**Solar walking boar kit: product brief**

**Who and why**
- Children of eight and up, and parents who want a screen-free gift that shows how gears work.
- Sold by our own brand, online only. "Arrived broken" and "doesn't walk" cause most returns.

**What it is**
- A snap-together toy boar that walks in sunlight. As it walks, the jaw snaps, the tusks rock and the tail twirls.
- 100,000 kits a year.

**Goals**
- Walks at 75 mm/s or more on a level table in full sun.
- Runs from sunlight alone: 1.5 V and 0.09 W in full sun. Nothing to charge or replace.
- The solar cells tilt through at least 30 degrees to follow the sun, and stay where they are set.
- The child builds it by hand, without tools or glue.
- A mistake in building should not stop it from walking.

**Limits**
- Built size, in any position and in motion: 105 mm long, 55 mm wide, 75 mm high.
- Mass: 40 g at most.
- Ships unbuilt, through a letterbox: packed height 30 mm.

**Use and abuse**
- Takes 5 N from a child's finger: sideways on the tail's tip, down on the lip of the open jaw, or upward on the rear edge of the solar cells.
- Lives on tables and sunny windowsills, dry, up to 60 °C.
- Meets EN 71-1 and ASTM F963 for this age.

**Cost**
- Shop price about €20. The boxed kit may cost us €3.50.

**Open**
- Processes and suppliers are the designer's choice.

# The design

## What 0.09 W has to move

The sun decides this design. At 1,000 W/m² a 28.8 × 22.4 mm panel catches 0.65 W, so 0.09 W needs cells of about 14%. That size fits on a boar's back and gives 1.5 V and 60 mA.

I pair it with a coreless motor, 6 mm across and 12 mm long, rated 1.2 V and 12,000 rpm. Its constant is 1.2 V / 1,257 rad/s = 0.95 mN m/A. With 12 mA lost to idling, stall torque is 0.95 × 0.048 = 0.046 mN m.

The toy may weigh 40 g, or 0.39 N. Everything else follows from lifting that weight from foot to foot.

## Legs that 2 mN m can turn

| Option | For | Against |
|---|---|---|
| Plain wheels | No climbing torque | Does not walk |
| Four jointed legs | Best gait | Several rubbing pins a leg, and more to build wrongly |
| **Three-spoke wheel-legs** | One turning piece a corner, plus hooves | Must climb from hoof to hoof |

Each hoof is a 44 degree arc of 12.2 mm radius. With left legs set midway between right ones, and front and rear about half a step apart, diagonal hooves take turns. Gaps of about 16 degrees remain. Climbing one takes 12.2 × sin 8° × 0.39 N = 0.66 mN m at the mass limit.

## Choosing the reduction from both sides

The train is 36/8 × 36/10 × 36/10 × 10/8 = 72.9 to 1. At an estimated 60% efficiency the axles get 0.046 × 72.9 × 0.6 = 2.0 mN m. Unloaded speed is 165 rpm, or 210 mm/s.

- One 3.6 stage less gives 0.56 mN m, too little to climb at the mass limit.
- One more gives 58 mm/s, too slow.

## One motor in the head

A second motor would idle away another 12 mA and leave 36 mA for torque instead of 48. It would also strain the €3.50. So one motor drives everything.

Lying crosswise, can and shaft take 17 mm, and the head is 16.6 mm wide inside. The motor therefore stands upright, and an 8-tooth pinion drives a 36-tooth crown gear that turns the motion through a right angle. Two shafts 9.25 mm apart carry the rest: the crown runs loose on the output shaft, and the middle gear shares the short shaft with the idler.

Outside the head, a cam with an 8-tooth pinion drives the idler, which drives the front axle. A 30-tooth centre gear passes the drive to the rear axle and the tail wheel. A 24-tooth crown on that wheel spins the tail three times per axle turn.

## Jaw, tusks and tail

The cam has two lobes. Each pushes the jaw's rear finger down, lifts the jaw about 15 degrees, then lets it drop off a step. A link from jaw to a 3.6 mm crank rocks the tusks, so they need no gear.

- **Jaw:** 5 N on the lip acts 23 mm from the pivot. The heel, 9.6 mm below the pivot, rests on the plates with 5 × 23.2 / 9.6 = 12 N.
- **Tail:** 5 N acts about 13 mm outside the shell. On the 3.3 mm shank that is 65 N mm / 3.5 mm³ = 18 MPa, well below ABS's yield of about 40. Where the cam locks, 61 N mm of twist also reach the tail's 2.3 mm end in its pinion: 61 / 2.4 mm³ = 25 MPa of shear, above the 40 / √3 = 23 MPa at which ABS yields, so the tail must slip first, see below. At 60 °C ABS yields sooner, so a hot tail has to be tried.
- Tusks and tail end in flats 1.7 and 1.8 mm across, not points, with the safety standards in mind.

## A panel that stays tilted

The holder turns 37 degrees on two 2.4 mm pins. Panel, pad and holder weigh about 2.5 g, centred 18.5 mm back: 0.45 mN m. A nib on the holder bends a moulded leaf in each head half by 0.3 mm; I estimate 3 mN m of friction. The leaves end 0.06 mm short of the shut nib. At 7 degrees their edge is almost on the nib's crest, on a slope of 5 degrees: with a friction of 0.3, or 16.7 degrees, 3 × tan(16.7° − 5°) / 0.3 = 2.1 mN m hold the 0.45. Leaves 3 degrees shorter would not hold over roughly the first 10, and would leave only 27 of the 30 asked for. Shut, the leaves are unloaded. Left raised on a warm windowsill they may relax, which needs a test.

At the open stop, 5 N on the edge puts 5 × 33.9 / 3.65 = 46 N on a tongue 7 mm wide.

## Pieces, materials and processes

At 100,000 kits a year, moulds pay for themselves and the plastic pieces need no machining.

| Pieces | Material | Process |
|---|---|---|
| Plates, head halves, jaw, link, tusks, tail, ears, cheeks, legs, hooves, holder | ABS | injection moulded |
| Cam, idler, centre gear, tail wheel, tail pinion, axle pinions | ABS | injection moulded |
| Motor pinion, crown, middle gear | acetal | injection moulded |
| Output gear | acetal | moulded over its knurled shaft |
| Long and short shafts | steel C10C | wire, cut and plated |
| Output shaft | steel C45 | wire, cut, knurled for its gear, milled flat for the cam and plated |
| Hex axles | steel C45 | drawn bar, cut, milled flat at both ends and plated |
| Pad | foam tape | die cut |
| Motor with panel and leads | – | bought, soldered |

Acetal goes where module 0.4 teeth run fast. The slow module 0.75 gears can be ABS, which saves money.

Moulding asks for about 1 degree of draft, more where mould halves shut on each other, and 1.2 mm walls. Long bores are tight only over part of their length and flare toward their ends, so core pins can leave. Gates stay off thrust faces.

Press fits would scatter with shrinkage. Pegs therefore sit in loose holes with small ribs that crush. Of three posts between two shells, one has a round socket; the others have slots pointing at it, with 0.25 mm of float each way.

A plain press fit on steel takes about 30 N for each millimetre of length. That would be 140 N for the cam, and a thumb gives 30. The cam therefore sits on a flat, which turns it, and grips by short crush ribs, about 20 N, and by a tight land of 0.6 mm at the shaft's end. Flat and ribs leave about half of the land's round: 0.6 × 30 / 2 = 9 N. The long and short shafts are tight over about their last millimetre only.

## Leads and building order

Two 0.5 mm leads run from the panel through a 7 × 7 mm opening in the holder, hang in a slack loop and enter the back of the head. The motor passes through the same opening before the panel is stuck down.

1. Fill the right head half: crown, short shaft, motor, flap, middle gear, output gear. Close it.
2. Add the idler, turn the cam until it fits the flat and press it home, then snap in jaw, link and tusks.
3. Put the head on the right plate, then the right ear and cheek. Add right legs with axles, long shafts, tail wheel and tail.
4. Set the feet, add the centre gear, and slide on the axle pinions.
5. Close with the left plate, then add left legs, ear and cheek.

Pegs pull apart again for service. The cam does not come off easily.

## Check against the brief

| Target | Verdict |
|---|---|
| 75 mm/s | To be tested; 210 unloaded, and half would be enough |
| 1.5 V, 0.09 W, sunlight only | Sunlight only: met, with no battery. 1.5 V × 60 mA = 0.09 W just reaches the target, so the panel's current has to be measured |
| Tilt 30 degrees and stay | 37 degrees met, from 17.7 facing back to 19.3 facing forward; the leaves grip from 7 degrees on, 37 − 7 = 30, and staying put there is to be tested |
| By hand, no tools | Not shown: by estimate the cam takes 20 + 9 = 29 N and a long shaft 30, which leaves a thumb's 30 N nothing to spare. Trial presses must show whether ribs and tight lands have to be shorter; the cam's grip has to be tested |
| Building mistakes harmless | To be tested: front and rear feet in step take 1.25 of the axles' 2.0 mN m, and a thumb may dent a leg turned wrongly, see below |
| 105 × 55 × 75 mm | Met: 94 with the tail's tip swung down, 47, and 66 with the panel raised |
| 40 g | Met by estimate: 34 g |
| 30 mm packed | Met: the tallest piece lying down is about 20 mm |
| 5 N on tail, jaw, panel | Tail: bending met at room temperature, open at 60 °C; twist **missed** where the cam locks, see below; jaw and panel to be tested |
| 60 °C | ABS stays stiff; grip of pegs, clips and leaves to be tested |
| EN 71-1, ASTM F963 | To be tested |
| €3.50 | Not costed; one motor, no battery or board, and ABS body gears serve it |

Weak spots:

- **Feet in step.** Plain hexagons would let a leg go on in step as well as midway. With all four in step, climbing would take 12.2 × sin 38° × 0.33 N = 2.5 mN m, more than the axles have, and the toy could stall. Each axle therefore has a flat at both ends, 0.4 mm from its middle, and the legs have bores to match, so that left spokes fit only midway; that costs a milling cut. A leg turned wrongly stands 6 mm out. If it is one face of the hexagon away from its place, and so in step, only 0.46 mm² of its ABS meets the axle, as the axle's own flat takes away the rest. That bears at most 0.46 × 40 = 18 N before it begins to yield, and a thumb gives 30. Whether a thumb only dents it or can force the leg on has to be tested. Front and rear can still end up in step with each other, which takes half as much, 2.5 / 2 = 1.25 mN m; whether it then walks has to be tested. The instructions must show the feet.
- **Forcing it backward.** The cam's step then locks on the jaw's finger, and about 5 N on a hoof overloads the idler. This stays open: the step needs a slope that the finger can ride back over, or the drive a clutch that slips first. A sideways push that turns the tail the wrong way can meet the same lock: 5 N on its tip then means 5 × 12.1 × 3 = 180 N mm at the axle, where 5 × 12.2 = 61 N mm is already too much. The tail must slip in its pinion well below 61 / 3 = 20 N mm. Leaving out its flat is not enough, as ribs that take a thumb's 30 N can hold 30 × 1.15 = 35 N mm. A lighter grip has to be worked out; whether the tail then still resists being pulled out has to be tested.
- **Pressing the cam.** The output gear meets the crown's hub 0.1 mm before its shaft reaches its own floor. A thumb's 30 N on the 2.65 mm² of ABS under the crown is 11 MPa, where the 140 N of a plain press fit would be 53. The ABS may still sink a little until the shaft takes over. This needs a trial.

The model that follows still has a tail that cannot slip in its pinion, and a cam that locks backward. I release it for moulds only once both are changed, as the tail misses the brief.

design.py (build123d, millimetres) builds the pieces and their assembly, and ends with product, the parts list, where each made piece names the folder of its shop programs. Its other words: bodies: what moves as one, the first standing still; joins: how the copies of a body hold; joints: a tree, each at 0 in the pose drawn; stops: copies that meet at the end of a range; loops: pins that close a linkage; couples: gears, screws, belts and cables; followers: pushed along until they touch; rolls: how it runs on the floor; cables: drawn only; order: each copy with the way it comes from, and how far; show: about six seconds of the product at work; along: threaded on before the wire is fixed; limbs: a latch, tab or flap that bends as part of its piece; yearly: how many are made in a year; spec: the ratings, loads, sizes and flows of such a product; drives: what moves each axis. Part 1 of 2:

FILE: design.py
"""A snap-together walking toy. One motor turns the wheel-legs, snaps the jaw, rocks the tusks and twirls the tail."""
import functools
from itertools import accumulate
from math import acos, asin, atan2, cos, degrees, dist, hypot, pi, radians, sin, sqrt, tan

from build123d import *


def polar(radius, angle, start=(0, 0)):
    return (start[0] + radius * cos(radians(angle)), start[1] + radius * sin(radians(angle)))


def bearing(a, b):
    return degrees(atan2(b[1] - a[1], b[0] - a[0]))


def apex(a, from_a, b, from_b):
    """The point at these distances from a and b, left of the line from a to b."""
    span = dist(a, b)
    return polar(from_a, bearing(a, b) + degrees(acos((from_a**2 + span**2 - from_b**2) / (2 * from_a * span))), a)


# Places are (forward of the rear axle, above the axles). Widths count from the middle plane: to the left for gears, outward for shells.
DRAFT = tan(radians(1))
SHUT_OFF = tan(radians(3))  # the lean of a wall's end, beside which the halves of the mould shut on each other
COVE, COVE_SUNK = 0.6, 0.02  # the radius of inside corners between walls; in the head its foot lies this far inside the side wall
PLAY = 0.25  # on the diameter, where a moulding turns in a moulding
SHAFT_PLAY = 0.12  # on the diameter, where a moulding runs on a round steel shaft
GEAR_PLAY = 0.08  # the same for the fine gears and the crown wheels, whose depth of mesh hangs on it
PRESS = 0.02  # on the diameter of a plain press fit
PEG_PLAY, PEG_LAND = 0.04, 0.6  # the wall of a ribbed socket only guides its peg; in a round one a short land, PRESS tight, centres the peg's end
PEG_FLOAT = 0.25  # of three posts one has a round socket; the others have slots that point at it, in which the pegs find their place by this much each way
CRUSH, CRUSH_RIB_D, CRUSH_GRIP = 0.15, 0.4, 2.1  # three ribs in a socket are this tight on the diameter, and flatten under a thumb's 30 N
TUSK_SNAP, HOOK_SNAP, JAW_SNAP = 0.3, 0.3, 0.7  # how far each clip of the tusks, hook of the link and arm of the jaw springs aside
END_PLAY = 0.2
LEAD_IN = 0.3
BLEND = 0.3  # how far a rib or boss roots in its wall

# Gears: module, teeth, profile shift
FINE, COARSE = 0.4, 0.75
PRESSURE_ANGLE = radians(20)
BACKLASH, PINION_ADDENDUM = 0.16, 0.94  # in modules
WHEEL_ADDENDUM, DEDENDUM = {FINE: 1.2, COARSE: 1.05}, {FINE: 1.45, COARSE: 1.25}  # the fine teeth are long, and stay in mesh with all play taken up
CROWN_ADDENDUM, CROWN_CLEARANCE, CROWN_RELIEF, CROWN_BACKLASH = 0.9, 0.5, 0.25, 0.08  # in modules; the relief is how much deeper the pinion could mesh
MOTOR_PINION = (FINE, 8, 0.3)
CROWN_TEETH = 36
HEAD_PINION = (FINE, 10, 0.4)
HEAD_WHEEL = (FINE, 36, -0.28)
SMALL_PINION = (COARSE, 8, 0.35)
IDLER = (COARSE, 16, 0)
AXLE_PINION = (COARSE, 10, 0.35)
CENTRE_GEAR = (COARSE, 30, 0)
TAIL_CROWN_TEETH = 24
TAIL_PINION = (COARSE, 8, 0.15)

# Axes
WHEEL_R = 12.2
WHEELBASE = 30.2
REAR_AXLE, FRONT_AXLE = (0, 0), (WHEELBASE, 0)
CENTRE_SHAFT = (WHEELBASE / 2, 2.2)
UPPER_SHAFT = polar(dist(REAR_AXLE, CENTRE_SHAFT), 130.5, CENTRE_SHAFT)
CAM_SHAFT = (30, 18)
SHORT_SHAFT = apex(CAM_SHAFT, 9.25, FRONT_AXLE, 10)
JAW_PIVOT = (40.4, 18)
TUSK_AXIS = (53.6, 27.5)
HINGE = (23.3, 38.9)
BACK_SLOPE = 17.7
TAIL_WAY = 166
JAW_TRAVEL = 30.5  # the cam lifts the jaw half as far, and a hand shuts it against the head
FLAP_TRAVEL = 37

# Shafts
HEX_AF, HEX_PLAY, AXLE_LENGTH, AXLE_BORE = 2, 0.06, 40, 2.5
LONG_SHAFT_D, LONG_SHAFT_LENGTH = 2, 25
HEAD_SHAFT_D = 1.5
SHORT_SHAFT_SPAN, OUTPUT_SHAFT_SPAN = (-8.3, 11.7), (-7.8, 11.2)
SHAFT_CHAMFER = 0.2
AXLE_FLAT, CAM_FLAT = 0.4, 0.55  # from the axis; legs and cam fit on their flats in one way only

# Side plates
PLATE_OUT, PLATE_IN, PLATE_RIM = 13, 11.7, 10
PLATE_WALL, WINDOW_RIM, PLATE_EDGE = 1.2, 1.2, 0.25
PLATE_OUTLINE = [
    [(22.4, 40.9), (-6.4, 31.7)],
    [(-6.4, 31.7), (-10.6, 26.1), (-13, 20.2), (-13.6, 14), (-12.2, 7.8), (-9.1, 2.2), (-7.1, -2.2), (-6.2, -5.7)],
    [(-6.2, -5.7), (-5.6, -6.8), (-4.3, -7.2)],
    [(-4.3, -7.2), (4.4, -7.2)],
    [(4.4, -7.2), (5.6, -5), (7.1, -2.9), (9.2, -1.9)],
    [(9.2, -1.9), (20.3, -0.8)],
    [(20.3, -0.8), (23.3, -1.8), (25, -4.1), (25.7, -7.2)],
    [(25.7, -7.2), (35.6, -7.2)],
    [(35.6, -7.2), (36.9, -6.8), (37.5, -5.6)],
    [(37.5, -5.6), (39.2, -0.8), (41.9, 3.4), (45.2, 6.6), (48.8, 9.6), (51.4, 13.6), (52.3, 18.1), (51.3, 22.3), (48.8, 25.1), (45.2, 26.2), (41, 26.3), (38.6, 27.5),
     (37.7, 29.9), (38.4, 33.4), (39.1, 36.4), (38.6, 38.8), (36.8, 40.8), (33.8, 41.9), (29.9, 42.2), (26, 41.8), (22.4, 40.9)]]
WINDOW_TOP = [(22.1, 31), (21.4, 32.7), (19, 33.3), (16.6, 32.7), (14.3, 31.9), (12, 32), (10, 31), (8, 29.8), (5.6, 29.6), (4, 28.7), (2.3, 27.8), (-0.5, 27.7)]
WINDOW_SILL = [(4.4, 5.1), (6.2, 5.6), (7.9, 6.3), (11.5, 5.5), (15.5, 6.6), (19.8, 5.6), (23.4, 7.3)]
RIB_SLOTS = [
    [*WINDOW_TOP, (-3, 26.7), (-3.9, 24.7), (-3, 22.9), (-0.8, 22.6), (1.6, 23.5), (4, 24.7), (6.6, 25), (9.3, 26.3), (11.5, 26.1), (13.6, 27.3), (16.2, 28.1), (19.5, 27.8), (21.4, 29)],
    [(25, 21.8), (24.1, 23.7), (21.6, 24.4), (19.6, 23.7), (17.7, 22.8), (14.2, 23.2), (12, 22.3), (9.8, 21.4), (6.4, 21.5), (3, 20.1), (-0.6, 19.3), (-2.4, 17.2), (-1.6, 15.1),
     (0.6, 14.3), (2.6, 15.2), (4.9, 16.3), (7.8, 15.9), (10.8, 16.9), (13.6, 16.6), (15.8, 17.6), (18.5, 17.5), (21, 18.7), (23.6, 19)],
    [*WINDOW_SILL, (26.3, 7.9), (28.4, 9.7), (27.9, 12), (25.5, 13.1), (21.6, 11.8), (18.6, 12.4), (15.5, 11.5), (12.6, 12), (10.3, 11.1), (7.8, 11.3), (5, 10.4), (2.6, 10.4), (1, 8.1), (1.7, 5.9)]]
GEAR_WINDOW = [
    [(22.9, 23.8), (22.6, 25.7), (21.7, 28.4), *WINDOW_TOP, (-3.3, 26.4), (-4.9, 22.6), (-4, 18.8), (-0.6, 16.3), (4.6, 15.4)],
    [(4.6, 15.4), (5.4, 12.2)],
    [(5.4, 12.2), (2.9, 10.2), (1.7, 8), (2.3, 5.9), *WINDOW_SILL, (26, 7.9), (28, 9.2)],
    [(28, 9.2), (23.8, 11.5), (21.4, 15.3), (21.2, 19.9), (22.9, 23.8)]]
CAM_WINDOW_D = 14
PORTHOLE, PORTHOLE_D, PORTHOLE_RING_D, PORTHOLE_DEPTH = (-4, 10.8), 5.8, 7.4, 1
PORTHOLE_RECESS = [[(1.6, 13.9), (-1.2, 14.6), (-4.2, 15.4), (-7.4, 13.9), (-8.6, 10.8), (-7.3, 7.5), (-4, 6.2), (-0.9, 7.4), (0.6, 9.6), (2.2, 11.5)], [(2.2, 11.5), (1.6, 13.9)]]
SCREW_HEAD_D, SCREW_HEAD_HIGH, SCREW_SLOT, SCREW_SLOT_ANGLE = 4.2, 1.4, 0.9, 30
BOSS_D = 4.4
CHEST_END, DECK_START = 45.6, 12
HEEL_OUT, HEEL_UP = 9, 8.4  # here the heel of the open jaw rests on the end of the chest wall
PLATE_POSTS = [(-9.2, 6.2), (-8.7, 24.6), (37.4, 0.2)]  # the first has the round socket
POST_D, PEG_D, PEG_LENGTH = 3.9, 2, 3
HEAD_PEGS = [((34.1, 30.9), 4), ((45.6, 24), 2.2)]
HEAD_PEG_DEPTH = 2.4
EAR_PEG, CHEEK_PEG, TRIM_PEG_D = (29.8, 36.4), (40.4, 22.8), 3
KEY_LENGTH, RIGHT_KEY, LEFT_KEY = 3, 2, 1.3  # each cheek has a key of its own width

# Head
HEAD_OUT, HEAD_WALL, HEAD_CROWN = 9.5, 1.2, tan(radians(2))
HEAD_BACK = 21
NAPE = (HEAD_BACK, 39.7)  # above it the back of the head leans away from the lip of the open flap
NAPE_TOP = polar(7, 90 + BACK_SLOPE - FLAP_TRAVEL, NAPE)
LEDGE_FOOT = [(HEAD_BACK, 37.3), (20.1, 35.8), (20.1, 34.4), (HEAD_BACK, 33.4)]  # the wall widens under the stop of the flap
# Rows: x, top, height and width of the blend between top and side
SKULL = [(20, 40.3, 0.5, 0.5), (25, 41.8, 0.5, 0.5), (30, 42.3, 0.5, 0.5), (36, 41.8, 0.7, 0.7), (41.7, 40.4, 1.2, 1)]
MUZZLE = [SKULL[-1], (43.6, 38.7, 1.6, 1.5), (46.3, 37.5, 2.2, 2.2), (50, 37.1, 2.8, 3), (54, 37.8, 3.5, 3.6), (58.2, 39.6, 4.2, 4.2), (63, 42.2, 5, 4.6)]
NOSE_FOOT, NOSE_LEAN, NOSE_WALL = (62.4, 30.3), 12.5, 1.8
NOSTRIL_UP, NOSTRIL_OUT, NOSTRIL_SIZE, NOSTRIL_DEPTH = 5.2, 3.7, (8, 3), 0.7
CHIN_LINE, CHIN_END = ((56.4, 27.8), (61.1, 36)), (57.9, 29.1)
EYE, EYE_D, EYE_DEPTH = (42.2, 33.9), 2, 3
HEAD_FRONT = [
    [(44, 15), (44.6, 17.6), (45.6, 20), (47.6, 21.4), (50.2, 22.5), (52.6, 24.3), (55, 25.3), (56.2, 27.3), (57.3, 28.7), (59.5, 29.6), NOSE_FOOT],
    [NOSE_FOOT, polar(16, 90 + NOSE_LEAN, NOSE_FOOT)],
    [polar(16, 90 + NOSE_LEAN, NOSE_FOOT), NAPE_TOP],
    [NAPE_TOP, NAPE],
    *([a, b] for a, b in zip([NAPE, *LEDGE_FOOT], LEDGE_FOOT))]
RIGHT_HEAD_OUTLINE = HEAD_FRONT + [
    [LEDGE_FOOT[-1], (HEAD_BACK, 22)],
    [(HEAD_BACK, 22), (20.8, 17.8), (21.4, 14.4), (23.4, 11.4), (26.4, 9.4), (30.6, 8.6)],
    [(30.6, 8.6), (31.8, 7.4), (33.6, 7), (35.2, 7.8)],
    [(35.2, 7.8), (44, 15)]]
LEFT_HEAD_OUTLINE = HEAD_FRONT + [
    [LEDGE_FOOT[-1], (HEAD_BACK, 32)],
    [(HEAD_BACK, 32), (21.7, 29.2), (23.6, 27.2), (26, 26.4)],
    [(26, 26.4), (27.9, 24.6), (27.8, 21), (27.7, 17), (29.2, 12.6), (30.9, 8.7)],
    [(30.9, 8.7), (31.9, 7.4), (33.6, 7), (35.2, 7.8)],
    [(35.2, 7.8), (44, 15)]]
GEAR_RECESS = [[(24, 4), (50, 4)], [(50, 4), (50, 20)], [(50, 20), (46.4, 20.9), (42, 21.6), (37.4, 21.9), (34.2, 24.2), (30.6, 25.5), (24, 25.6)], [(24, 25.6), (24, 4)]]
RECESS_IN, RECESS_OUT = 4.6, 5.8
HEAD_POSTS = [(24.5, 30.1), (37.3, 37.2), (56.6, 33.6)]  # the first, next to the gears, has the round socket
HEAD_POST_D, HEAD_POST_PEG = 3.6, 1.8
GUARD_R, GUARD_END = 8.15, 2.8
MOUTH_WAY = -40  # tusks and jaw go in from this side
# Two clips stand on each side wall, beside the tusks' slot, and widen toward it. Places are along the slot and across it
CLIP = [(-0.2, 1), (1.2, 1), (1.85, 1.55), (1.2, 2.5), (-0.2, 2.5)]
CLIP_TIP, CLIP_END, CLIP_BARB = (0.25, 1.55), 2.6, 1
JAW_RAMP, JAW_RAMP_BACK = (1.8, 3.9), 7.3  # a groove leads each pin of the jaw up a ramp to its socket
# A leaf stands on each side wall under the hinge. The nib of the flap lies beside it when shut, and bends it once lifted
LEAF_R, LEAF_THICK, LEAF_ARC, LEAF_END, LEAF_BEND = 4.5, 0.8, (-101, -69), 0.15, 0.3

# Motor, its pocket and its leads
MOTOR_D, MOTOR_LENGTH, MOTOR_FOOT = 6, 12, 27.8
MOTOR_BUSH_D, MOTOR_BUSH_HIGH, MOTOR_SHAFT_D, MOTOR_SHAFT_OUT = 2.2, 0.7, 0.8, 5
MOTOR_PINION_LENGTH, MOTOR_COLLAR, MOTOR_COLLAR_D, COLLAR_GAP = 4.1, 0.7, 4.3, 0.35
MOTOR_PINION_FOOT = MOTOR_FOOT - MOTOR_SHAFT_OUT  # pressed on against a flat table, flush with the end of the shaft
MOTOR_PRESS, MOTOR_CRUSH = 0.012, 0.12  # wall and ribs of the pinion's bore
POCKET_WALL, POCKET_CELLS = 1.1, [(MOTOR_FOOT, 30.5), (31.6, 36), (37.1, 45)]
LEAD_D, LEAD_APART, LEAD_NOTCH = 0.5, 0.8, (32.4, 1.7)

# The gear stack across the head and body
# Both crown wheels are drawn where their teeth push them, against the thrust face on the right; each has END_PLAY toward its pinion
CROWN_HUB, CROWN_BACK, CROWN_PINION_END, CROWN_END = -5.2, -3.3, 1.4, 1.9
CROWN_RADII, CROWN_HUB_D, CROWN_PILOT = (7.1, 7.85), 3.3, 1.4
CROWN_GATE, CROWN_GATE_PAD_D = (4.2, 0), 1  # a pad on the back of the crown gear takes the gate, between the head's cup and guard
MIDDLE_WHEEL, MIDDLE_PINION_END = (-0.6, 0.6), 4.1
OUTPUT_WHEEL, OUTPUT_HUB = (2.5, 3.7), (CROWN_END + END_PLAY / 2, RECESS_IN - END_PLAY / 2)
BODY_TEETH = (6.1, 8.3)
HUB_D, SMALL_HUB_D = 4.2, 3.1
HUB_END = PLATE_RIM - END_PLAY
IDLER_END = 9  # the left plate's boss reaches in to the idler's hub; the gate on its web runs clear below the cam
CAM_FACE, CAM_CAP, CAM_R = (9.8, 11.4), 12.5, 6.6
CAM_LOBE = [(1.9, -165), (4.3, -83), (CAM_R, 0)]  # radius and angle from the tip; each lobe ends in a step, so the boar walks forward only
AXLE_FLANGE_D, AXLE_TEETH, AXLE_SLEEVE_D, AXLE_LAND = 9.4, (5.8, 8.8), 4.4, (-4, 4)
CENTRE_RIM_R, CENTRE_SPOKE, CENTRE_SPOKE_BOW = 8.7, 2.4, 1.3
CENTRE_SEAT = BODY_TEETH[1] + END_PLAY  # the left plate's boss reaches in to the flush hub of the centre gear, whose gate on a spoke then runs clear
TAIL_CROWN_RADII = (8.8, 10)  # further in, the pinion would undercut the teeth
TAIL_RING_R, TAIL_WEB, TAIL_SPOKE = 8.1, 1.2, 3.2
LONG_PINION = (-2.4, 8.6)
CENTRE_LAND, TAIL_WHEEL_LAND = (3.4, BODY_TEETH[0]), (-5, 5)
RIB, RIB_HIGH = 1.1, 0.7

# Jaw, link and tusks
# Rows: x, underside, half width of the flat, half width at the rim
SCOOP = [(45, 6.7, 7.4, 9.5), (50, 7.7, 7, 9.5), (54, 9.7, 6.6, 9.5), (58, 12.6, 6.3, 9.4), (61.5, 15, 6, 9), (65.5, 16.7, 5.6, 7)]
SCOOP_RIM = [(44, 16.2), (48, 16.2), (52, 16.3), (56, 17.1), (60, 17.5), (62.5, 17.4), (66, 16.6)]
JAW_TIP, JAW_WALL = 64.6, 1.1
ARM_IN, ARM_OUT, ARM_R, ARM_END = 9.7, 11.4, 2.2, (48.9, 15)
JAW_PIN_D, JAW_PIN_IN, JAW_PIN_EDGE = 2.8, 8.4, 0.1
FINGER_TIP, FINGER_R = polar(6.5, 210.5, JAW_PIVOT), 0.8
LINK_FOOT, LINK_PLAY = (48, 14), 0.2
CRANK_R, CRANK_ANGLE = 3.6, 197
CRANK_PIN = polar(CRANK_R, CRANK_ANGLE, TUSK_AXIS)
LINK_LENGTH, LINK_THICK, LINK_R, LINK_PIN_D = dist(LINK_FOOT, CRANK_PIN), 1.6, 2, 1.8
HOOK_SLIT = (4, 0.8)  # it frees the shank of each hook, which springs
LUG_IN, LUG_OUT, LUG_R = 1, 2.2, 2
TUSK_SHAFT_D, TUSK_LEAN, CRANK_WEB_R = 2.8, 17, 2.4
# Rows: out, up, forward, tilt of the section, diameter
TUSK = [(9.8, 0, 0, 0, 6.2), (12, 0.4, 0.1, 24, 5.8), (13.8, 1.9, 0.5, 54, 4.9), (14.8, 4.7, 0.8, 80, 3.5), (15, 8.3, 0, 92, 1.7)]

# Tail, measured along its axis from the upper shaft
TAIL_SHOULDER, TAIL_STEP, TAIL_END = 19.9, 11.3, 7.5
TAIL_SOCKET_FLOOR = TAIL_END - 0.6  # it leaves room for the stub of the gate on the shank's end
TAIL_SHANK_D, TAIL_PLAY, TAIL_SEAT_D, TAIL_FLAT = 3.3, 0.15, 2.3, 0.8
TAIL_BOX_SEAM = 0.7
TAIL_PINION_TEETH, TAIL_PINION_NOSE = (7.8, 10.7), 6
# Rows: along, up, bend, diameter
TAIL = [(TAIL_SHOULDER, 0, 0, 5), (24.7, 1.1, 26, 4.5), (28.5, 4.2, 50, 3.7), (30.8, 8.2, 67, 2.7), (31.9, 12.1, 80, 1.8)]

# Ears and cheeks
EAR_FOOT, EAR_LEAN, EAR_WALL = (32.2, 30.4), 16, 1
EAR_SECTION = [(0, 0), (0.06, 0.62), (0.27, 1), (0.58, 0.9), (0.84, 0.47), (1, 0)]
# Rows: out, lower and upper edge, depth
EAR = [(0, 0, 11.4, 7.7), (2.5, 1.2, 12.3, 7.6), (5, 2.9, 13, 6.8), (7.4, 5, 13.5, 5.2), (9.2, 7.6, 13.5, 3.2), (10.4, 10.6, 12.9, 1.1)]
EAR_HOLLOW = [(EAR_WALL, 1.7, 10.6, 6.6), (3, 2.8, 11.2, 6.3), (5, 4.2, 11.8, 5.6), (7, 6, 12.2, 4.2), (8.9, 9, 12, 1.9)]
CHEEK_D, CHEEK_HIGH, CHEEK_EDGE, CHEEK_WALL = 14.5, 3, 0.6, 1.3

# Wheel-legs
SPOKES = 3
LEG_IN, LEG_OUT, LEG_HUB_D, LEG_SLEEVE_D, LEG_HOLE_D = 13.3, 23.5, 5.6, 4.8, 1.9
LEG_FLOOR = 1.2  # the axle bottoms on a floor behind the hole of the hub
SPOKE_IN, SPOKE_OUT, SPOKE_WIDE = 19.2, 22.2, 2.8
HOOF_OUT, HOOF_TOP = 23.2, 6.2
HOOF = [
    [(HOOF_TOP, -1.8), (11.6, -1.7)],
    [(11.6, -1.7), (12, -1.5), polar(WHEEL_R, -5)],
    [polar(WHEEL_R, a) for a in (-5, 6, 17, 28, 39)],
    [polar(WHEEL_R, 39), (8.9, 8.3), (8.1, 8.7), (6.8, 8.3), (5.6, 7.2), (5.1, 5.6), (5.8, 4.3), (7.3, 3.8), (8.1, 2.9), (7.4, 2), (HOOF_TOP, 1.8)],
    [(HOOF_TOP, 1.8), (HOOF_TOP, -1.8)]]
HOOF_POCKET = [
    [(5.5, -0.8), (11.1, -0.7)],
    [(11.1, -0.7), (11.1, 1.4), (10.6, 3.6), (9.6, 5.7), (8.2, 7.5)],
    [(8.2, 7.5), (6.7, 6.9), (6.2, 5.8), (6.8, 5), (8.3, 4.5), (9.2, 2.9), (8.6, 1.4), (7.2, 0.8)],
    [(7.2, 0.8), (5.5, 0.8)],
    [(5.5, 0.8), (5.5, -0.8)]]
TENON_END, TENON_BEVEL = 3.7, 7.8  # the bevel of a spoke's end looks into the empty toe of its hoof, and takes the gate
HOOF_RIBS = [(7, -0.8, -1), (10, -0.7, -1), (6.8, 0.8, 1)]  # a place on the wall of the pocket, and the side that the wall is on

# Flap, measured backward from its hinge and up from the holder's underside
HOLDER_LENGTH, HOLDER_HALF, HOLDER_THICK = 33.9, 11.4, 1.1
LIP_FRONT, LIP_THICK, LIP_HIGH = 2.7, 1.1, 2.8
TROUGH, TROUGH_FLOOR = (4.8, 8.9), 1.4
STOP_REACH, STOP_TIP, LEDGE_THICK, LEDGE_TOP = 4.3, 1.2, 1.6, 3  # a tongue under the knuckle meets a ledge in the head
NIB_R, NIB_HALF, NIB_ANGLE = 0.6, 1.3, 11  # the nib on the middle of the tongue
YOKE = [(LIP_FRONT + BLEND, 7.5), (10, 7.5), (15.2, 9.4)]  # x and half width of the pad that carries the knuckle round the opening
YOKE_TOP, NECK_UNDER = 1.9, 1.2
OPENING_AT, OPENING_SIZE, OPENING_CORNER = 10.2, (7, 7), 2.5  # the motor is threaded through it
KNUCKLE_R, KNUCKLE_HALF = 2, 3.5
HINGE_PIN_D, HINGE_PIN_END, HINGE_PLAY = 2.4, 6.6, 0.1
PAD_SIZE, PAD_AT, PAD_CORNER = (15, 20, 1), 23, 0.5
PANEL_SIZE, PANEL_AT, PANEL_FINGERS = (28.8, 22.4, 1.6), 18.5, 14
PANEL_UNDER = HOLDER_THICK + PAD_SIZE[2]
SOLDER_AT = 9.5


def meshed(angle, gear, at, other, other_at):
    """The angle of a tooth of the other gear, when this one has a tooth at angle."""
    way = bearing(at, other_at)
    return way + 180 - (angle - way) * gear[1] / other[1] + 180 / other[1]


def nearest(angle, step, wanted):
    return angle + step * round((wanted - angle) / step)


FRONT_ANGLE, LEFT_LEG_LEAD = 272, 60
CENTRE_ANGLE = nearest(meshed(FRONT_ANGLE, AXLE_PINION, FRONT_AXLE, CENTRE_GEAR, CENTRE_SHAFT), 12, 252)
REAR_PINION_ANGLE = nearest(meshed(CENTRE_ANGLE, CENTRE_GEAR, CENTRE_SHAFT, AXLE_PINION, REAR_AXLE), 36, 338)
TAIL_WHEEL_ANGLE = nearest(meshed(CENTRE_ANGLE, CENTRE_GEAR, CENTRE_SHAFT, AXLE_PINION, UPPER_SHAFT), 36, 135)
IDLER_ANGLE = meshed(FRONT_ANGLE, AXLE_PINION, FRONT_AXLE, IDLER, SHORT_SHAFT)
CAM_ANGLE = nearest(meshed(IDLER_ANGLE, IDLER, SHORT_SHAFT, SMALL_PINION, CAM_SHAFT), 45, 130)
MIDDLE_ANGLE = meshed(CAM_ANGLE, HEAD_WHEEL, CAM_SHAFT, HEAD_PINION, SHORT_SHAFT)
CROWN_ANGLE = meshed(MIDDLE_ANGLE, HEAD_WHEEL, SHORT_SHAFT, HEAD_PINION, CAM_SHAFT)
ROTOR_ANGLE = -(CROWN_ANGLE - 90 - 180 / CROWN_TEETH) * CROWN_TEETH / MOTOR_PINION[1]


def outline(runs, inset=0.0, z=0.0):
    """A closed wire through runs of points (lines and splines, counter-clockwise), set inward by inset. A plain list of points is one smooth loop."""
    loop = isinstance(runs[0], tuple)
    points = runs if loop else [p for run in runs for p in run[:-1]]
    moved = {}
    for k, p in enumerate(points):
        a, b = (Vector(*polar(1, bearing(u, v) + 90)) for u, v in ((points[k - 1], p), (p, points[(k + 1) % len(points)])))
        moved[p] = Vector(*p, z) + (a + b) * (inset / max(1 + a.dot(b), 0.5))
    steps = lambda run: [0, *accumulate(dist(a, b) for a, b in zip(run, run[1:]))]
    if loop:
        return Wire([Edge.make_spline([moved[p] for p in runs], periodic=True, parameters=steps([*runs, runs[0]]))])
    return Wire([Edge.make_line(*map(moved.get, run)) if len(run) == 2 else Edge.make_spline([moved[p] for p in run], parameters=steps(run)) for run in runs])


def lofted(runs, *levels):
    """A solid through an outline at levels (z, inset)."""
    return Solid.make_loft([outline(runs, inset, z) for z, inset in levels], ruled=True)


def drafted(corners, root, tip, draft=DRAFT):
    """A prism whose polygon holds at tip and that widens toward root."""
    runs = [[a, b] for a, b in zip(corners, [*corners[1:], corners[0]])]
    return lofted(runs, (root, -abs(tip - root) * draft), (tip, 0))


def corners(x0, x1, y0, y1):
    return [(x0, y0), (x1, y0), (x1, y1), (x0, y1)]


def brick(x0, x1, y0, y1, z0, z1):
    return Solid.make_box(x1 - x0, y1 - y0, z1 - z0, Plane((x0, y0, z0)))


def turned(at, *steps):
    """A round solid along z through steps (diameter, z)."""
    points = [(0, 0, steps[0][1]), *((d / 2, 0, z) for d, z in steps), (0, 0, steps[-1][1])]
    return Solid.revolve(Face(Wire.make_polygon(points)), 360, Axis.Z).moved(Pos(*at))


def rod(at, d, z0, z1):
    return turned(at, (d, z0), (d, z1))


def boss(at, d, root, tip):
    return turned(at, (d + 2 * abs(tip - root) * DRAFT, root), (d, tip))


def peg(at, d, root, tip):
    return turned(at, (d, root), (d, tip - LEAD_IN * (1 if tip > root else -1)), (d - 2 * LEAD_IN, tip))


def socket(at, d, mouth, floor, lead=0.2):
    way = 1 if floor > mouth else -1
    return turned(at, (d + 2 * lead, mouth - way * 0.05), (d + 2 * lead, mouth), (d, mouth + way * lead), (d, floor))


def oblong(at, *steps):
    """As turned, but drawn out along x by PEG_FLOAT each way."""
    def slot(d, z):
        ends = [[(way * PEG_FLOAT, -way * d / 2, z), (way * (PEG_FLOAT + d / 2), 0, z), (way * PEG_FLOAT, way * d / 2, z)] for way in (1, -1)]
        return Wire([edge for end, other in (ends, ends[::-1]) for edge in (Edge.make_three_point_arc(*end), Edge.make_line(end[-1], other[0]))])

    return Solid.make_loft([slot(*step) for step in steps], ruled=True).moved(Pos(*at))


def peg_socket(at, d, mouth, end, floor, taper=0.0, shape=turned):
    """The hole for a peg of diameter d that goes in as far as end. Beyond that it narrows by taper."""
    way, wide, land = 1 if floor > mouth else -1, d + PEG_PLAY, d - PRESS
    start = end - way * (LEAD_IN + PEG_LAND)
    return shape(at, (wide + 0.4, mouth - way * 0.05), (wide + 0.4, mouth), (wide, mouth + way * 0.2), (wide, start - way * 0.1), (land, start), (land, end), (land - taper, floor))


def crush_rib(at, mouth, floor, across=CRUSH_RIB_D):
    """A round rib that grows out of a wall just inside the mouth, with a little draft."""
    way = 1 if floor > mouth else -1
    return turned(at, (across / 3, mouth + way * 0.25), (across - 0.03, mouth + way * 0.75), (across + 0.03, floor))


def crush_ribs(at, d, mouth, floor, start=60, tight=CRUSH):
    """The three ribs in the socket of a peg of diameter d."""
    across = min(CRUSH_RIB_D, d / 2)
    return [crush_rib(polar((d - tight + across) / 2, start + 120 * k, at), mouth, floor, across) for k in range(3)]


def socket_post(at, first, across, d, floor, taper):
    """A post from the floor to the middle plane, and its socket for a peg of diameter d: round with three ribs in the first post, and in the others a slot toward that one, with a rib on each flat."""
    root, grip = floor + BLEND, PEG_LENGTH - CRUSH_GRIP - LEAD_IN
    if at == first:
        return boss(at, across, root, 0), peg_socket(at, d, 0, PEG_LENGTH, floor, taper) - crush_ribs(at, d, grip, floor)
    post = oblong((0, 0), (across + 2 * root * DRAFT, root), (across, 0))
    ribs = [crush_rib((0, way * (d - CRUSH + CRUSH_RIB_D) / 2), grip, floor) for way in (1, -1)]
    slot = peg_socket((0, 0), d, 0, PEG_LENGTH, floor, taper, oblong) - ribs
    return [Pos(*at) * Rot(Z=bearing(first, at)) * shape for shape in (post, slot)]


def inside_corners(part, floor):
    """The sharp inside edges of part that lie on this floor or end on it."""
    def hollow(edge):
        normals = [face.normal_at(edge @ 0.5) for face in part.faces() if edge in face.edges()]
        across = normals[0] - normals[-1]
        return across.length > 0.7 and all(part.is_inside(edge @ 0.5 + across * way) for way in (0.05, -0.05))

    return [edge for edge in part.edges() if abs(edge.bounding_box().max.Z - floor) < 0.01 and hollow(edge)]


def coved(rib, floor, radius):
    """A rib on a patch of the wall that it stands on, with its inside corners rounded."""
    box, rim, level = rib.bounding_box(), radius + 0.1, floor + COVE_SUNK
    with BuildPart() as rooted:
        add([rib, brick(box.min.X - rim, box.max.X + rim, box.min.Y - rim, box.max.Y + rim, level, box.max.Z + 0.1)])
        fillet(inside_corners(rooted.part, level), radius)
    return rooted.part


def long_bore(d, z0, land, z1):
    """A running bore between the two heights of land, which opens toward both ends for its core pins."""
    flare = lambda z, start: d + 1.2 * DRAFT * abs(z - start)
    return turned((0, 0), (d + 0.7, z0), (flare(z0, land[0]), z0 + 0.2), (d, land[0]), (d, land[1]), (flare(z1, land[1]), z1 - 0.2), (d + 0.5, z1))


def involute(angle):
    return tan(angle) - angle


def tooth_half(gear, r):
    """Half the angle that a tooth fills at radius r."""
    module, teeth, shift = gear
    base = module * teeth / 2 * cos(PRESSURE_ANGLE)
    return (pi / 2 + 2 * shift * tan(PRESSURE_ANGLE) - BACKLASH / 2) / teeth + involute(PRESSURE_ANGLE) - involute(acos(min(base / r, 1)))


def tip_radius(gear):
    return gear[0] * (gear[1] / 2 + gear[2] + (PINION_ADDENDUM if gear[2] > 0 else WHEEL_ADDENDUM[gear[0]]))


def toothed(gear, z, grow=0.0):
    """The outline of an involute gear with a tooth on +x."""
    module, teeth, shift = gear
    root, tip = module * (teeth / 2 + shift - DEDENDUM[module]), tip_radius(gear)
    start = max(module * teeth / 2 * cos(PRESSURE_ANGLE), root + 0.15 * module)
    edges = []
    for k in range(teeth):
        spot = lambda r, side, k=k: Vector(*polar(r + grow * (r in (root, tip)), 360 * k / teeth + side * degrees(tooth_half(gear, r) + grow / r)), z)
        for side in (-1, 1):
            edges += [Edge.make_line(spot(root, side), spot(start, side)), Edge.make_three_point_arc(spot(start, side), spot((2 * start + tip) / 3, side), spot(tip, side))]
        edges.append(Edge.make_three_point_arc(spot(tip, -1), spot(tip, 0), spot(tip, 1)))
        edges.append(Edge.make_three_point_arc(spot(root, 1), spot(root, 0, k + 0.5), spot(root, -1, k + 1)))
    return Wire(edges)


def spur(gear, z0, z1):
    return Solid.extrude(Face(toothed(gear, z0)), (0, 0, z1 - z0))


def crown_root(pinion):
    """How far the gaps of a crown wheel lie from the axis of its pinion."""
    return tip_radius(pinion) + CROWN_CLEARANCE * pinion[0]


def crown_half(pinion, teeth, radius, depth):
    """Half the width that the turning pinion leaves of a face tooth, at this radius of the wheel and this distance from the pinion's axis."""
    ratio, reach = teeth / pinion[1], sqrt(tip_radius(pinion) ** 2 - depth**2)
    gap = lambda y: pi / pinion[1] - tooth_half(pinion, hypot(y, depth)) - atan2(y, depth)
    return radius * min(gap(y) / ratio + asin(y / radius) for y in (reach * k / 100 for k in range(-100, 101)))


def crown_tooth(pinion, teeth, radii):
    """One face tooth on +x, generated by a pinion whose axis lies in z = 0, with backlash and relieved tips."""
    module, count, shift = pinion
    tip, flank_end, root, sections = module * (count / 2 + shift - CROWN_ADDENDUM), tip_radius(pinion) - 0.3 * module, crown_root(pinion) + 0.1, []
    depths = [tip + (flank_end - tip) * part for part in (0, 0.2, 0.5, 1)]
    for radius in radii:
        halves = [min(crown_half(pinion, teeth, radius, depth - closer * module) for closer in (0, CROWN_RELIEF)) - CROWN_BACKLASH * module / 2 for depth in depths]
        foot = (halves[-1] + 0.3 * (root - flank_end), root)
        flanks = [[Vector(radius, side * half, -depth) for half, depth in (*zip(halves, depths), foot)] for side in (-1, 1)]
        sections.append(Wire([*(Edge.make_spline(flank, parameters=[*depths, root]) for flank in flanks), *(Edge.make_line(flanks[0][end], flanks[1][end]) for end in (0, -1))]))
    return Solid.make_loft(sections, ruled=True)


def hexagon(*steps):
    """A hexagonal solid along z with a corner on +x, through steps (across flats, z)."""
    return Solid.make_loft([Wire.make_polygon([(*polar(across / 2 / cos(pi / 6), 60 * k), z) for k in range(6)]) for across, z in steps], ruled=True)


def belt(a, ra, b, rb):
    """The face that two circles and their outer tangents enclose."""
    way, spread = bearing(a, b), degrees(acos((ra - rb) / dist(a, b)))
    ends = [polar(ra, way + spread, a), polar(ra, way - spread, a), polar(rb, way - spread, b), polar(rb, way + spread, b)]
    return Face(Wire([Edge.make_three_point_arc(ends[0], polar(ra, way + 180, a), ends[1]), Edge.make_line(ends[1], ends[2]),
                      Edge.make_three_point_arc(ends[2], polar(rb, way, b), ends[3]), Edge.make_line(ends[3], ends[0])]))


def slab(face, z0, z1):
    return Solid.extrude(face.moved(Pos(0, 0, z0)), (0, 0, z1 - z0))


def on_flap(back, up, lifted=0):
    return polar(up, 90 + BACK_SLOPE - lifted, polar(-back, BACK_SLOPE - lifted, HINGE))


def on_tail(along, up):
    return polar(up, TAIL_WAY - 90, polar(along, TAIL_WAY, UPPER_SHAFT))


def plate_openings():
    """Where a plate's wall stops short of the middle: belly, mouth and neck, and the bed of the flap."""
    belly = drafted([(3.4, -12), (24, -12), (24, -5.2), (28, -5.2), (28, 3), (3.4, 3)], -1, PLATE_RIM, SHUT_OFF)
    chest = CHEST_END + (PLATE_RIM - HEEL_OUT) * SHUT_OFF
    neck = drafted([(chest, 2), (58, 2), (58, 48), (17, 48), (17, 36), (32, 12), (chest, 12)], -1, PLATE_RIM, SHUT_OFF)
    bed = drafted([on_flap(40, 0), on_flap(1.4, 0), on_flap(1.4, 6), on_flap(40, 6)], -1, PLATE_IN)
    return [belly, neck, bed]


def plate_room(wall, floor):
    return lofted(PLATE_OUTLINE, (-1, wall - (PLATE_OUT + 1) * DRAFT), (floor, wall - (PLATE_OUT - floor) * DRAFT))


def tail_bore(d, length=12):
    return Solid.make_cylinder(d / 2, length, Plane((*on_tail(TAIL_STEP - 1, 0), 0), z_dir=(*polar(1, TAIL_WAY), 0)))


@functools.cache
def plate_tub():
    """What both side plates share: face, rim, chest and rump walls, deck and tail bearing."""
    edge = PLATE_OUT - PLATE_EDGE
    with BuildPart() as tub:
        add(lofted(PLATE_OUTLINE, (0, -PLATE_OUT * DRAFT), (edge, 0), (PLATE_OUT, PLATE_EDGE)))
        add(plate_room(PLATE_WALL, PLATE_IN), mode=Mode.SUBTRACT)
        root, half = PLATE_IN + BLEND, TAIL_SHANK_D / 2 + 0.4
        deck = drafted([on_flap(36, -1.3), on_flap(DECK_START, -1.3), on_flap(DECK_START, 0.5), on_flap(36, 0.5)], root, 0)
        box = drafted([on_tail(TAIL_STEP + END_PLAY, -half - RIB), on_tail(TAIL_STEP + END_PLAY, half + RIB), on_tail(22, half + RIB), on_tail(22, -half - RIB)], root, TAIL_BOX_SEAM / 2)
        box -= drafted([on_tail(TAIL_STEP + 1.6, 0.2 - half), on_tail(TAIL_STEP + 1.6, half - 0.2), on_tail(23, half - 0.2), on_tail(23, 0.2 - half)], -1, root + 1)
        add([rib & plate_room(PLATE_WALL / 2, PLATE_OUT) for rib in (deck, box)])
        belly, neck, bed = plate_openings()
        add([belly, neck, bed], mode=Mode.SUBTRACT)
        # The walls run into the floor and into each other with a cove, but not where the flap lies
        fillet([edge for edge in inside_corners(tub.part, PLATE_IN) if not bed.is_inside(edge @ 0.5, 0.01)], COVE)
        add(tail_bore(TAIL_SHANK_D + TAIL_PLAY), mode=Mode.SUBTRACT)
    return tub.part


def plate(windows, key, slot_angle):
    """A side plate with its rimmed windows, bearings, imitation screws and pegs for the head."""
    root, edge = PLATE_IN + BLEND, PLATE_OUT - PLATE_EDGE
    with BuildPart() as side:
        add(plate_tub())
        for window in windows:
            add(lofted(window, (PLATE_RIM, -WINDOW_RIM), (root, -WINDOW_RIM)))
        for window in windows:
            add(lofted(window, (PLATE_RIM - 0.5, 0), (edge, 0), (PLATE_OUT + 0.1, -PLATE_EDGE - 0.1)), mode=Mode.SUBTRACT)
        for at in (REAR_AXLE, FRONT_AXLE):
            add(rod(at, BOSS_D + 0.4, PLATE_RIM, root))
            add(socket(at, AXLE_BORE, PLATE_RIM, PLATE_OUT + 1), mode=Mode.SUBTRACT)
        top = PLATE_OUT + SCREW_HEAD_HIGH
        for at in (CENTRE_SHAFT, UPPER_SHAFT):
            add(turned(at, (SCREW_HEAD_D, PLATE_RIM), (SCREW_HEAD_D, top - 0.4), (SCREW_HEAD_D - 0.8, top)))
            with Locations(Pos(*at, top) * Rot(Z=slot_angle)):
                Box(SCREW_HEAD_D + 1, SCREW_SLOT, 1.4, mode=Mode.SUBTRACT)
        for at, d in HEAD_PEGS:
            add([boss(at, d + 1.4, root, HEAD_OUT), peg(at, d, root, HEAD_OUT - HEAD_PEG_DEPTH)])
        add(socket(HEAD_PEGS[0][0], HEAD_PEGS[0][1] - 2, HEAD_OUT - HEAD_PEG_DEPTH, PLATE_IN, 0.05), mode=Mode.SUBTRACT)
        for at, wall in ((EAR_PEG, 1.1), (CHEEK_PEG, 0.95)):
            add(rod(at, TRIM_PEG_D + 2 * wall, PLATE_RIM, root))
            add(peg_socket(at, TRIM_PEG_D, PLATE_OUT, PLATE_RIM, PLATE_RIM - 1), mode=Mode.SUBTRACT)
            add(crush_ribs(at, TRIM_PEG_D, PLATE_RIM + CRUSH_GRIP, PLATE_RIM))
        add(brick(0, KEY_LENGTH, -key / 2, key / 2, PLATE_IN - BLEND, PLATE_OUT + 1).moved(Pos(*CHEEK_PEG)), mode=Mode.SUBTRACT)
    return side.part


def make_right_plate():
    with BuildPart() as side:
        add(plate(RIB_SLOTS, RIGHT_KEY, SCREW_SLOT_ANGLE))
        for at in (CENTRE_SHAFT, UPPER_SHAFT):
            # Only the last stretch is tight, so that a thumb can seat the shaft
            add([socket(at, LONG_SHAFT_D - PRESS, PLATE_RIM, LONG_SHAFT_LENGTH / 2), socket(at, LONG_SHAFT_D + PEG_PLAY, PLATE_RIM, LONG_SHAFT_LENGTH / 2 - 1.2)], mode=Mode.SUBTRACT)
        for at in PLATE_POSTS:
            post, hole = socket_post(at, PLATE_POSTS[0], POST_D, PEG_D, PLATE_IN, 0.5)
            add(post & plate_room(PLATE_WALL / 2, PLATE_OUT))
            add(hole, mode=Mode.SUBTRACT)
    return side.part

def make_left_plate():
    root = PLATE_IN + BLEND
    with BuildPart() as side:
        add(plate([GEAR_WINDOW], LEFT_KEY, -SCREW_SLOT_ANGLE))
        # The ring round the cam window is open toward the front, where the jaw's finger passes
        add(rod(CAM_SHAFT, CAM_WINDOW_D + 2.6, PLATE_RIM, root) & brick(20, CAM_SHAFT[0] + 1, 9, 28, 0, PLATE_OUT))
        add(turned(CAM_SHAFT, (CAM_WINDOW_D, PLATE_RIM - 1), (CAM_WINDOW_D, PLATE_OUT - PLATE_EDGE), (CAM_WINDOW_D + 4 * PLATE_EDGE, PLATE_OUT + PLATE_EDGE)), mode=Mode.SUBTRACT)
        add(lofted(PORTHOLE_RECESS, (PLATE_RIM + 0.6, -WINDOW_RIM), (root, -WINDOW_RIM)))
        add(lofted(PORTHOLE_RECESS, (PLATE_OUT - PORTHOLE_DEPTH, 0.2), (PLATE_OUT + 0.1, 0)), mode=Mode.SUBTRACT)
        add(turned(PORTHOLE, (PORTHOLE_RING_D, PLATE_RIM), (PORTHOLE_RING_D, PLATE_OUT - PORTHOLE_DEPTH), (PORTHOLE_RING_D - 0.5, PLATE_OUT - PORTHOLE_DEPTH + 0.3)))
        add(rod(PORTHOLE, PORTHOLE_D, PLATE_RIM - 0.5, PLATE_OUT), mode=Mode.SUBTRACT)
        add(boss(CENTRE_SHAFT, SCREW_HEAD_D - 0.2, PLATE_RIM + BLEND, CENTRE_SEAT))
        for at, mouth in ((CENTRE_SHAFT, CENTRE_SEAT), (UPPER_SHAFT, PLATE_RIM)):
            add(socket(at, LONG_SHAFT_D + 0.05, mouth, LONG_SHAFT_LENGTH / 2 + END_PLAY), mode=Mode.SUBTRACT)
        add(rod(SHORT_SHAFT, HEAD_SHAFT_D + 2.1, IDLER_END + END_PLAY, root))
        add(socket(SHORT_SHAFT, HEAD_SHAFT_D + 0.05, IDLER_END + END_PLAY, SHORT_SHAFT_SPAN[1] + END_PLAY), mode=Mode.SUBTRACT)
        for at in PLATE_POSTS:
            add([boss(at, POST_D - 0.8, root, 0), peg(at, PEG_D, 1, -PEG_LENGTH)])
        mirror(about=Plane.XY, mode=Mode.REPLACE)
    return side.part


@functools.cache
def head_hull(wall):
    """Skull and muzzle of one half, less wall on top, side and chin."""
    def section(x, top, high, wide, slope):
        top, side = top - wall * hypot(1, slope), HEAD_OUT - wall
        high, wide = max(high - wall, 0.4), max(wide - wall, 0.4)
        at = lambda y, z: Vector(x, y, z)
        crown = lambda z: at(top - z * HEAD_CROWN, z)
        low = at(top - side * HEAD_CROWN - high, side)
        return Wire([Edge.make_line(crown(-1), crown(side - wide)), Edge.make_bezier(crown(side - wide), crown(side), low, weights=[1, 0.707, 1]),
                     Edge.make_line(low, at(4, side)), Edge.make_line(at(4, side), at(4, -1)), Edge.make_line(at(4, -1), crown(-1))])

    rows = SKULL + MUZZLE[1:]
    near = [(rows[max(k - 1, 0)], rows[min(k + 1, len(rows) - 1)]) for k in range(len(rows))]
    wires = [section(*row, (b[1] - a[1]) / (b[0] - a[0])) for row, (a, b) in zip(rows, near)]
    hull = Solid.make_loft(wires[:len(SKULL)]) + Solid.make_loft(wires[len(SKULL) - 1:])
    # The chin of the snout rolls inward below this line
    along = Vector(*polar(1, bearing(*CHIN_LINE)))
    across = Plane(Vector(*CHIN_LINE[0], HEAD_OUT - 1.15 * wall) - along * 4, x_dir=(along.Y, -along.X, 0), z_dir=-along)
    roll = Wire([Edge.make_three_point_arc((-1.5, 0.1), (1.5, -0.55), (6, -4.6)), *Wire.make_polygon([(6, -4.6), (6, 2), (-1.5, 2), (-1.5, 0.1)], close=False).edges()])
    return hull - Solid.extrude(across * Face(roll), along * 20)


def toward_mouth(at):
    return Pos(*at) * Rot(Z=MOUTH_WAY)


def head_room(wall):
    """The hollow of a head half: shut by the nose and the chin, open toward the mouth and the body."""
    nose, (x, y) = polar(-NOSE_WALL * wall / HEAD_WALL, NOSE_LEAN, NOSE_FOOT), CHIN_END
    floor = polar(wall + 0.1, 90 + NOSE_LEAN, nose)
    snout = drafted([(x - 1, y + wall - 0.2), floor, polar(16, 90 + NOSE_LEAN, nose), (x - 1, 46)], -0.5, HEAD_OUT)
    return head_hull(wall) & (drafted(corners(19, x, 5, 47), -0.5, HEAD_OUT, SHUT_OFF) + snout)


def head_steps(wall, left):
    """What stands into that hollow from the side wall."""
    step = HEAD_WALL - wall
    if left:
        foot, top = RECESS_IN + step, HEAD_OUT + 1
        return [lofted(GEAR_RECESS, (foot, 0.1 - wall), (top, 0.1 - wall - (top - foot) * SHUT_OFF))]
    # A guard stands round the back of the crown gear
    cup = boss(CAM_SHAFT, 2 * GUARD_R - 0.2 + 1.1 * step, 0, HEAD_OUT - wall + COVE_SUNK)
    guard = drafted([(18, 20.3), (18, 6), (29.3, 6), (29.3, 15.9)], HEAD_OUT + 1, GUARD_END, SHUT_OFF) - cup.fillet(COVE, cup.edges().sort_by(Axis.Z)[-1:])
    # The wall is thicker behind the jaw's groove
    half = (JAW_PIN_D + PLAY) / 2 + 0.75 * wall
    return [guard, toward_mouth(JAW_PIVOT) * drafted(corners(0, 8, -half, half), HEAD_OUT + 1, JAW_RAMP_BACK + step, SHUT_OFF)]


def hinge_notch():
    return drafted(corners(HEAD_BACK - 1, HINGE[0] + KNUCKLE_R + 0.25, 36, 44), -1, KNUCKLE_HALF + END_PLAY, SHUT_OFF)


def tusk_slot():
    """The way of the tusks' shaft through the side wall and between the clips, down to their barbs."""
    half, back = (TUSK_SHAFT_D + PLAY) / 2, CLIP[0][0]
    return toward_mouth(TUSK_AXIS) * drafted([(back, -half), (2, -half), (4, -half - 0.7), (4, half + 0.7), (2, half), (back, half)], HEAD_OUT + 1, CLIP_END + CLIP_BARB, 0.6 * DRAFT)


def clip_band():
    """The wedge across the slot within which both clips stand."""
    return toward_mouth(TUSK_AXIS) * drafted(corners(*CLIP_TIP, -4, 4), HEAD_OUT + 2, CLIP_END, SHUT_OFF)


def jaw_groove():
    """Its floor rises from the edge of the head to a barb at the socket."""
    barb, entry, half = JAW_PIN_IN + JAW_SNAP, JAW_PIN_IN - 0.1, (JAW_PIN_D + PLAY) / 2 - 0.05
    ramp = [(0, barb), (JAW_RAMP[0], barb), (JAW_RAMP[1], entry), (6, entry), (6, HEAD_OUT + 1), (0, HEAD_OUT + 1)]
    return toward_mouth(JAW_PIVOT) * Solid.extrude(Face(Wire.make_polygon([(along, -half, z) for along, z in ramp])), (0, 2 * half, 0))


def friction_leaf(root):
    """Curved about the hinge, with a lead-in at its tip and a cove on each side of its root."""
    grow, outer, foot = 0.6 * DRAFT * root, LEAF_R + LEAF_THICK, root - BLEND + COVE_SUNK
    with BuildSketch(Plane.XZ, mode=Mode.PRIVATE) as section:
        Polygon((LEAF_R + 0.35, LEAF_END), (outer, LEAF_END), (outer + grow, foot), (outer + COVE, foot), (outer + COVE, root),
                (LEAF_R - COVE, root), (LEAF_R - COVE, foot), (LEAF_R - grow, foot), (LEAF_R, LEAF_END + 0.7), align=None)
        fillet(section.vertices().group_by(Axis.Y)[-2].sort_by(Axis.X)[1:3], LEAF_THICK / 2)
    sector = drafted([HINGE, *(polar(2 * outer, angle, HINGE) for angle in LEAF_ARC)], root + 1, 0, 0.6 * DRAFT)
    return Solid.revolve(section.sketch.face(), 360, Axis.Z).moved(Pos(*HINGE)) & sector


def head_sockets():
    """The blind holes that a head half shows on its outside: (place, diameter, floor)."""
    return [(EYE, EYE_D, HEAD_OUT - EYE_DEPTH), (JAW_PIVOT, JAW_PIN_D + PLAY, JAW_PIN_IN - 0.4), *((at, d, HEAD_OUT - HEAD_PEG_DEPTH - 0.3) for at, d in HEAD_PEGS)]


def nose_plane():
    return Plane((*polar(NOSTRIL_UP, 90 + NOSE_LEAN, NOSE_FOOT), NOSTRIL_OUT), x_dir=(*polar(1, 90 + NOSE_LEAN), 0), z_dir=(*polar(1, NOSE_LEAN), 0))


@functools.cache
def motor_pocket():
    """Two walls, a shelf that bears the rim of the can and clears the pinion, two cradles and a stop above the can."""
    root, x = HEAD_OUT - HEAD_WALL + BLEND, CAM_SHAFT[0]
    half = MOTOR_D / 2 + 0.05
    pocket = drafted(corners(x - half - POCKET_WALL, x + half + POCKET_WALL, MOTOR_FOOT - POCKET_WALL, 44), root, 0)
    for low, high in POCKET_CELLS:
        pocket -= drafted(corners(x - half, x + half, low + 0.15, high - 0.1), -1, root + 0.2)
    pocket += drafted(corners(x + 1.4, x + half + 0.5, MOTOR_FOOT + MOTOR_LENGTH + 0.15, 44), root, 0)
    pocket = coved(pocket, root - BLEND, POCKET_WALL / 2)
    pocket -= Solid.make_cylinder((MOTOR_D - PRESS) / 2, MOTOR_LENGTH, Plane((x, MOTOR_FOOT, 0), z_dir=(0, 1, 0)))
    pocket -= Solid.make_cylinder(MOTOR_COLLAR_D / 2 + COLLAR_GAP, 3, Plane((x, MOTOR_FOOT - 2, 0), z_dir=(0, 1, 0)))
    for low, high in zip(POCKET_CELLS, POCKET_CELLS[1:]):
        pocket += Solid.make_cylinder(CRUSH_RIB_D / 2, high[0] - low[1] - 0.2, Plane((x, low[1] + 0.1, (MOTOR_D - CRUSH + CRUSH_RIB_D) / 2), z_dir=(0, 1, 0)))
    pocket -= brick(x - 5, x - 2, LEAD_NOTCH[0], 45, -1, LEAD_NOTCH[1])
    pocket -= drafted(corners(x - 5, x - 2, LEAD_NOTCH[0] + 0.2, POCKET_CELLS[1][1] - 0.3), -1, root + 0.2)
    return pocket & head_hull(HEAD_WALL / 2)


def head_half(left):
    """What both halves of the head share: shell, nostril, eye, motor pocket, hinge with its friction leaf, and the seats of jaw and tusks."""
    root = HEAD_OUT - HEAD_WALL + BLEND
    with BuildPart() as head:
        add(head_hull(0))
        if left:
            add(lofted(GEAR_RECESS, (RECESS_OUT, 0), (HEAD_OUT + 1, -0.1)), mode=Mode.SUBTRACT)
        add(head_room(HEAD_WALL) - head_steps(HEAD_WALL, left), mode=Mode.SUBTRACT)
        add(motor_pocket())
        add(lofted(LEFT_HEAD_OUTLINE if left else RIGHT_HEAD_OUTLINE, (0, 0), (HEAD_OUT + 1, (HEAD_OUT + 1) * DRAFT)), mode=Mode.INTERSECT)
        with BuildSketch(nose_plane().offset(0.3)):
            SlotOverall(*NOSTRIL_SIZE)
        extrude(amount=-NOSTRIL_DEPTH - 0.3, taper=14, mode=Mode.SUBTRACT)
        # Hinge of the flap
        add(hinge_notch(), mode=Mode.SUBTRACT)
        add(boss(HINGE, HINGE_PIN_D + 1.8, root, KNUCKLE_HALF + END_PLAY))
        ledge = lambda top: [on_flap(back, up, FLAP_TRAVEL) for back, up in ((LEDGE_THICK, -STOP_REACH), (0.02, -STOP_REACH), (0.02, top), (LEDGE_THICK, top))]
        add([drafted(ledge(-LEDGE_TOP), root, 0, 0.6 * DRAFT), drafted(ledge(-1), root - 0.1, KNUCKLE_HALF + END_PLAY, 0.6 * DRAFT)])
        add(socket(HINGE, HINGE_PIN_D + HINGE_PLAY, KNUCKLE_HALF + END_PLAY, HINGE_PIN_END + 0.4), mode=Mode.SUBTRACT)
        add(friction_leaf(root))
        if left:
            add(toward_mouth(JAW_PIVOT) * drafted(corners(JAW_RAMP[0], JAW_RAMP[1], -RIB / 2, RIB / 2), RECESS_OUT - BLEND, HEAD_OUT - 0.1))
        for at, d, floor in head_sockets():
            on_step = left and at == JAW_PIVOT
            add(boss(at, d + 2, RECESS_OUT - BLEND, HEAD_OUT) if on_step else boss(at, d + 2, root, floor - 1))
            add(peg_socket(at, d, HEAD_OUT, HEAD_OUT - HEAD_PEG_DEPTH, floor, 0.2) if (at, d) in HEAD_PEGS else socket(at, d, HEAD_OUT, floor, 0.1), mode=Mode.SUBTRACT)
        for at, d in HEAD_PEGS:
            add(crush_ribs(at, d, HEAD_OUT, HEAD_OUT - HEAD_PEG_DEPTH - 0.5))
        add(jaw_groove(), mode=Mode.SUBTRACT)
        # The tusks run in the side wall; the barbs of two clips keep them in the slot
        throat = TUSK_SHAFT_D / 2 - TUSK_SNAP
        for way in (1, -1):
            add(toward_mouth(TUSK_AXIS) * drafted([(along, way * max(across, throat)) for along, across in CLIP[::way]], root, CLIP_END, 0.6 * DRAFT) & clip_band())
        add([rod(TUSK_AXIS, TUSK_SHAFT_D + PLAY, CLIP_END - 0.2, HEAD_OUT + 1), tusk_slot()], mode=Mode.SUBTRACT)
    return head.part


def make_right_head():
    root, inside = HEAD_OUT - HEAD_WALL + BLEND, HEAD_OUT - HEAD_WALL
    with BuildPart() as head:
        add(head_half(False))
        for at in HEAD_POSTS:
            post, hole = socket_post(at, HEAD_POSTS[0], HEAD_POST_D, HEAD_POST_PEG, inside, 0.3)
            add(post)
            add(hole, mode=Mode.SUBTRACT)
        # A cup centres the crown gear until its shaft comes; the floor of the cup takes the thrust of the teeth
        add(boss(CAM_SHAFT, CROWN_HUB_D + PLAY + 1.9, root, -CROWN_HUB - CROWN_PILOT))
        add(socket(CAM_SHAFT, CROWN_HUB_D + PLAY, -CROWN_HUB - CROWN_PILOT, -CROWN_HUB), mode=Mode.SUBTRACT)
        add(socket(CAM_SHAFT, HEAD_SHAFT_D + GEAR_PLAY, -CROWN_HUB, END_PLAY - OUTPUT_SHAFT_SPAN[0]), mode=Mode.SUBTRACT)
        # The seat of the short shaft is cut away where the crown gear passes
        away = bearing(CAM_SHAFT, SHORT_SHAFT)
        seat = boss(SHORT_SHAFT, 3.8, root, END_PLAY - MIDDLE_WHEEL[0] + 0.1)
        add(seat - drafted(corners(-4, 0, -4, 4), 0, END_PLAY - CROWN_BACK + 0.4).moved(Pos(*SHORT_SHAFT) * Rot(Z=away)))
        add(turned(SHORT_SHAFT, (HEAD_SHAFT_D + 0.1, 0), (HEAD_SHAFT_D + PRESS, 7), (HEAD_SHAFT_D - PRESS, 7.2), (HEAD_SHAFT_D - PRESS, -SHORT_SHAFT_SPAN[0])), mode=Mode.SUBTRACT)
    return head.part


def make_left_head():
    with BuildPart() as head:
        add(head_half(True))
        for at in HEAD_POSTS:
            add([boss(at, HEAD_POST_D - 0.6, HEAD_OUT - HEAD_WALL + BLEND, 0), peg(at, HEAD_POST_PEG, 1, -PEG_LENGTH)])
        add(socket(CAM_SHAFT, HEAD_SHAFT_D + GEAR_PLAY, RECESS_IN, RECESS_OUT + 1), mode=Mode.SUBTRACT)
        add(socket(SHORT_SHAFT, HEAD_SHAFT_D + 0.05, RECESS_IN, RECESS_OUT + 1), mode=Mode.SUBTRACT)
        mirror(about=Plane.XY, mode=Mode.REPLACE)
    return head.part
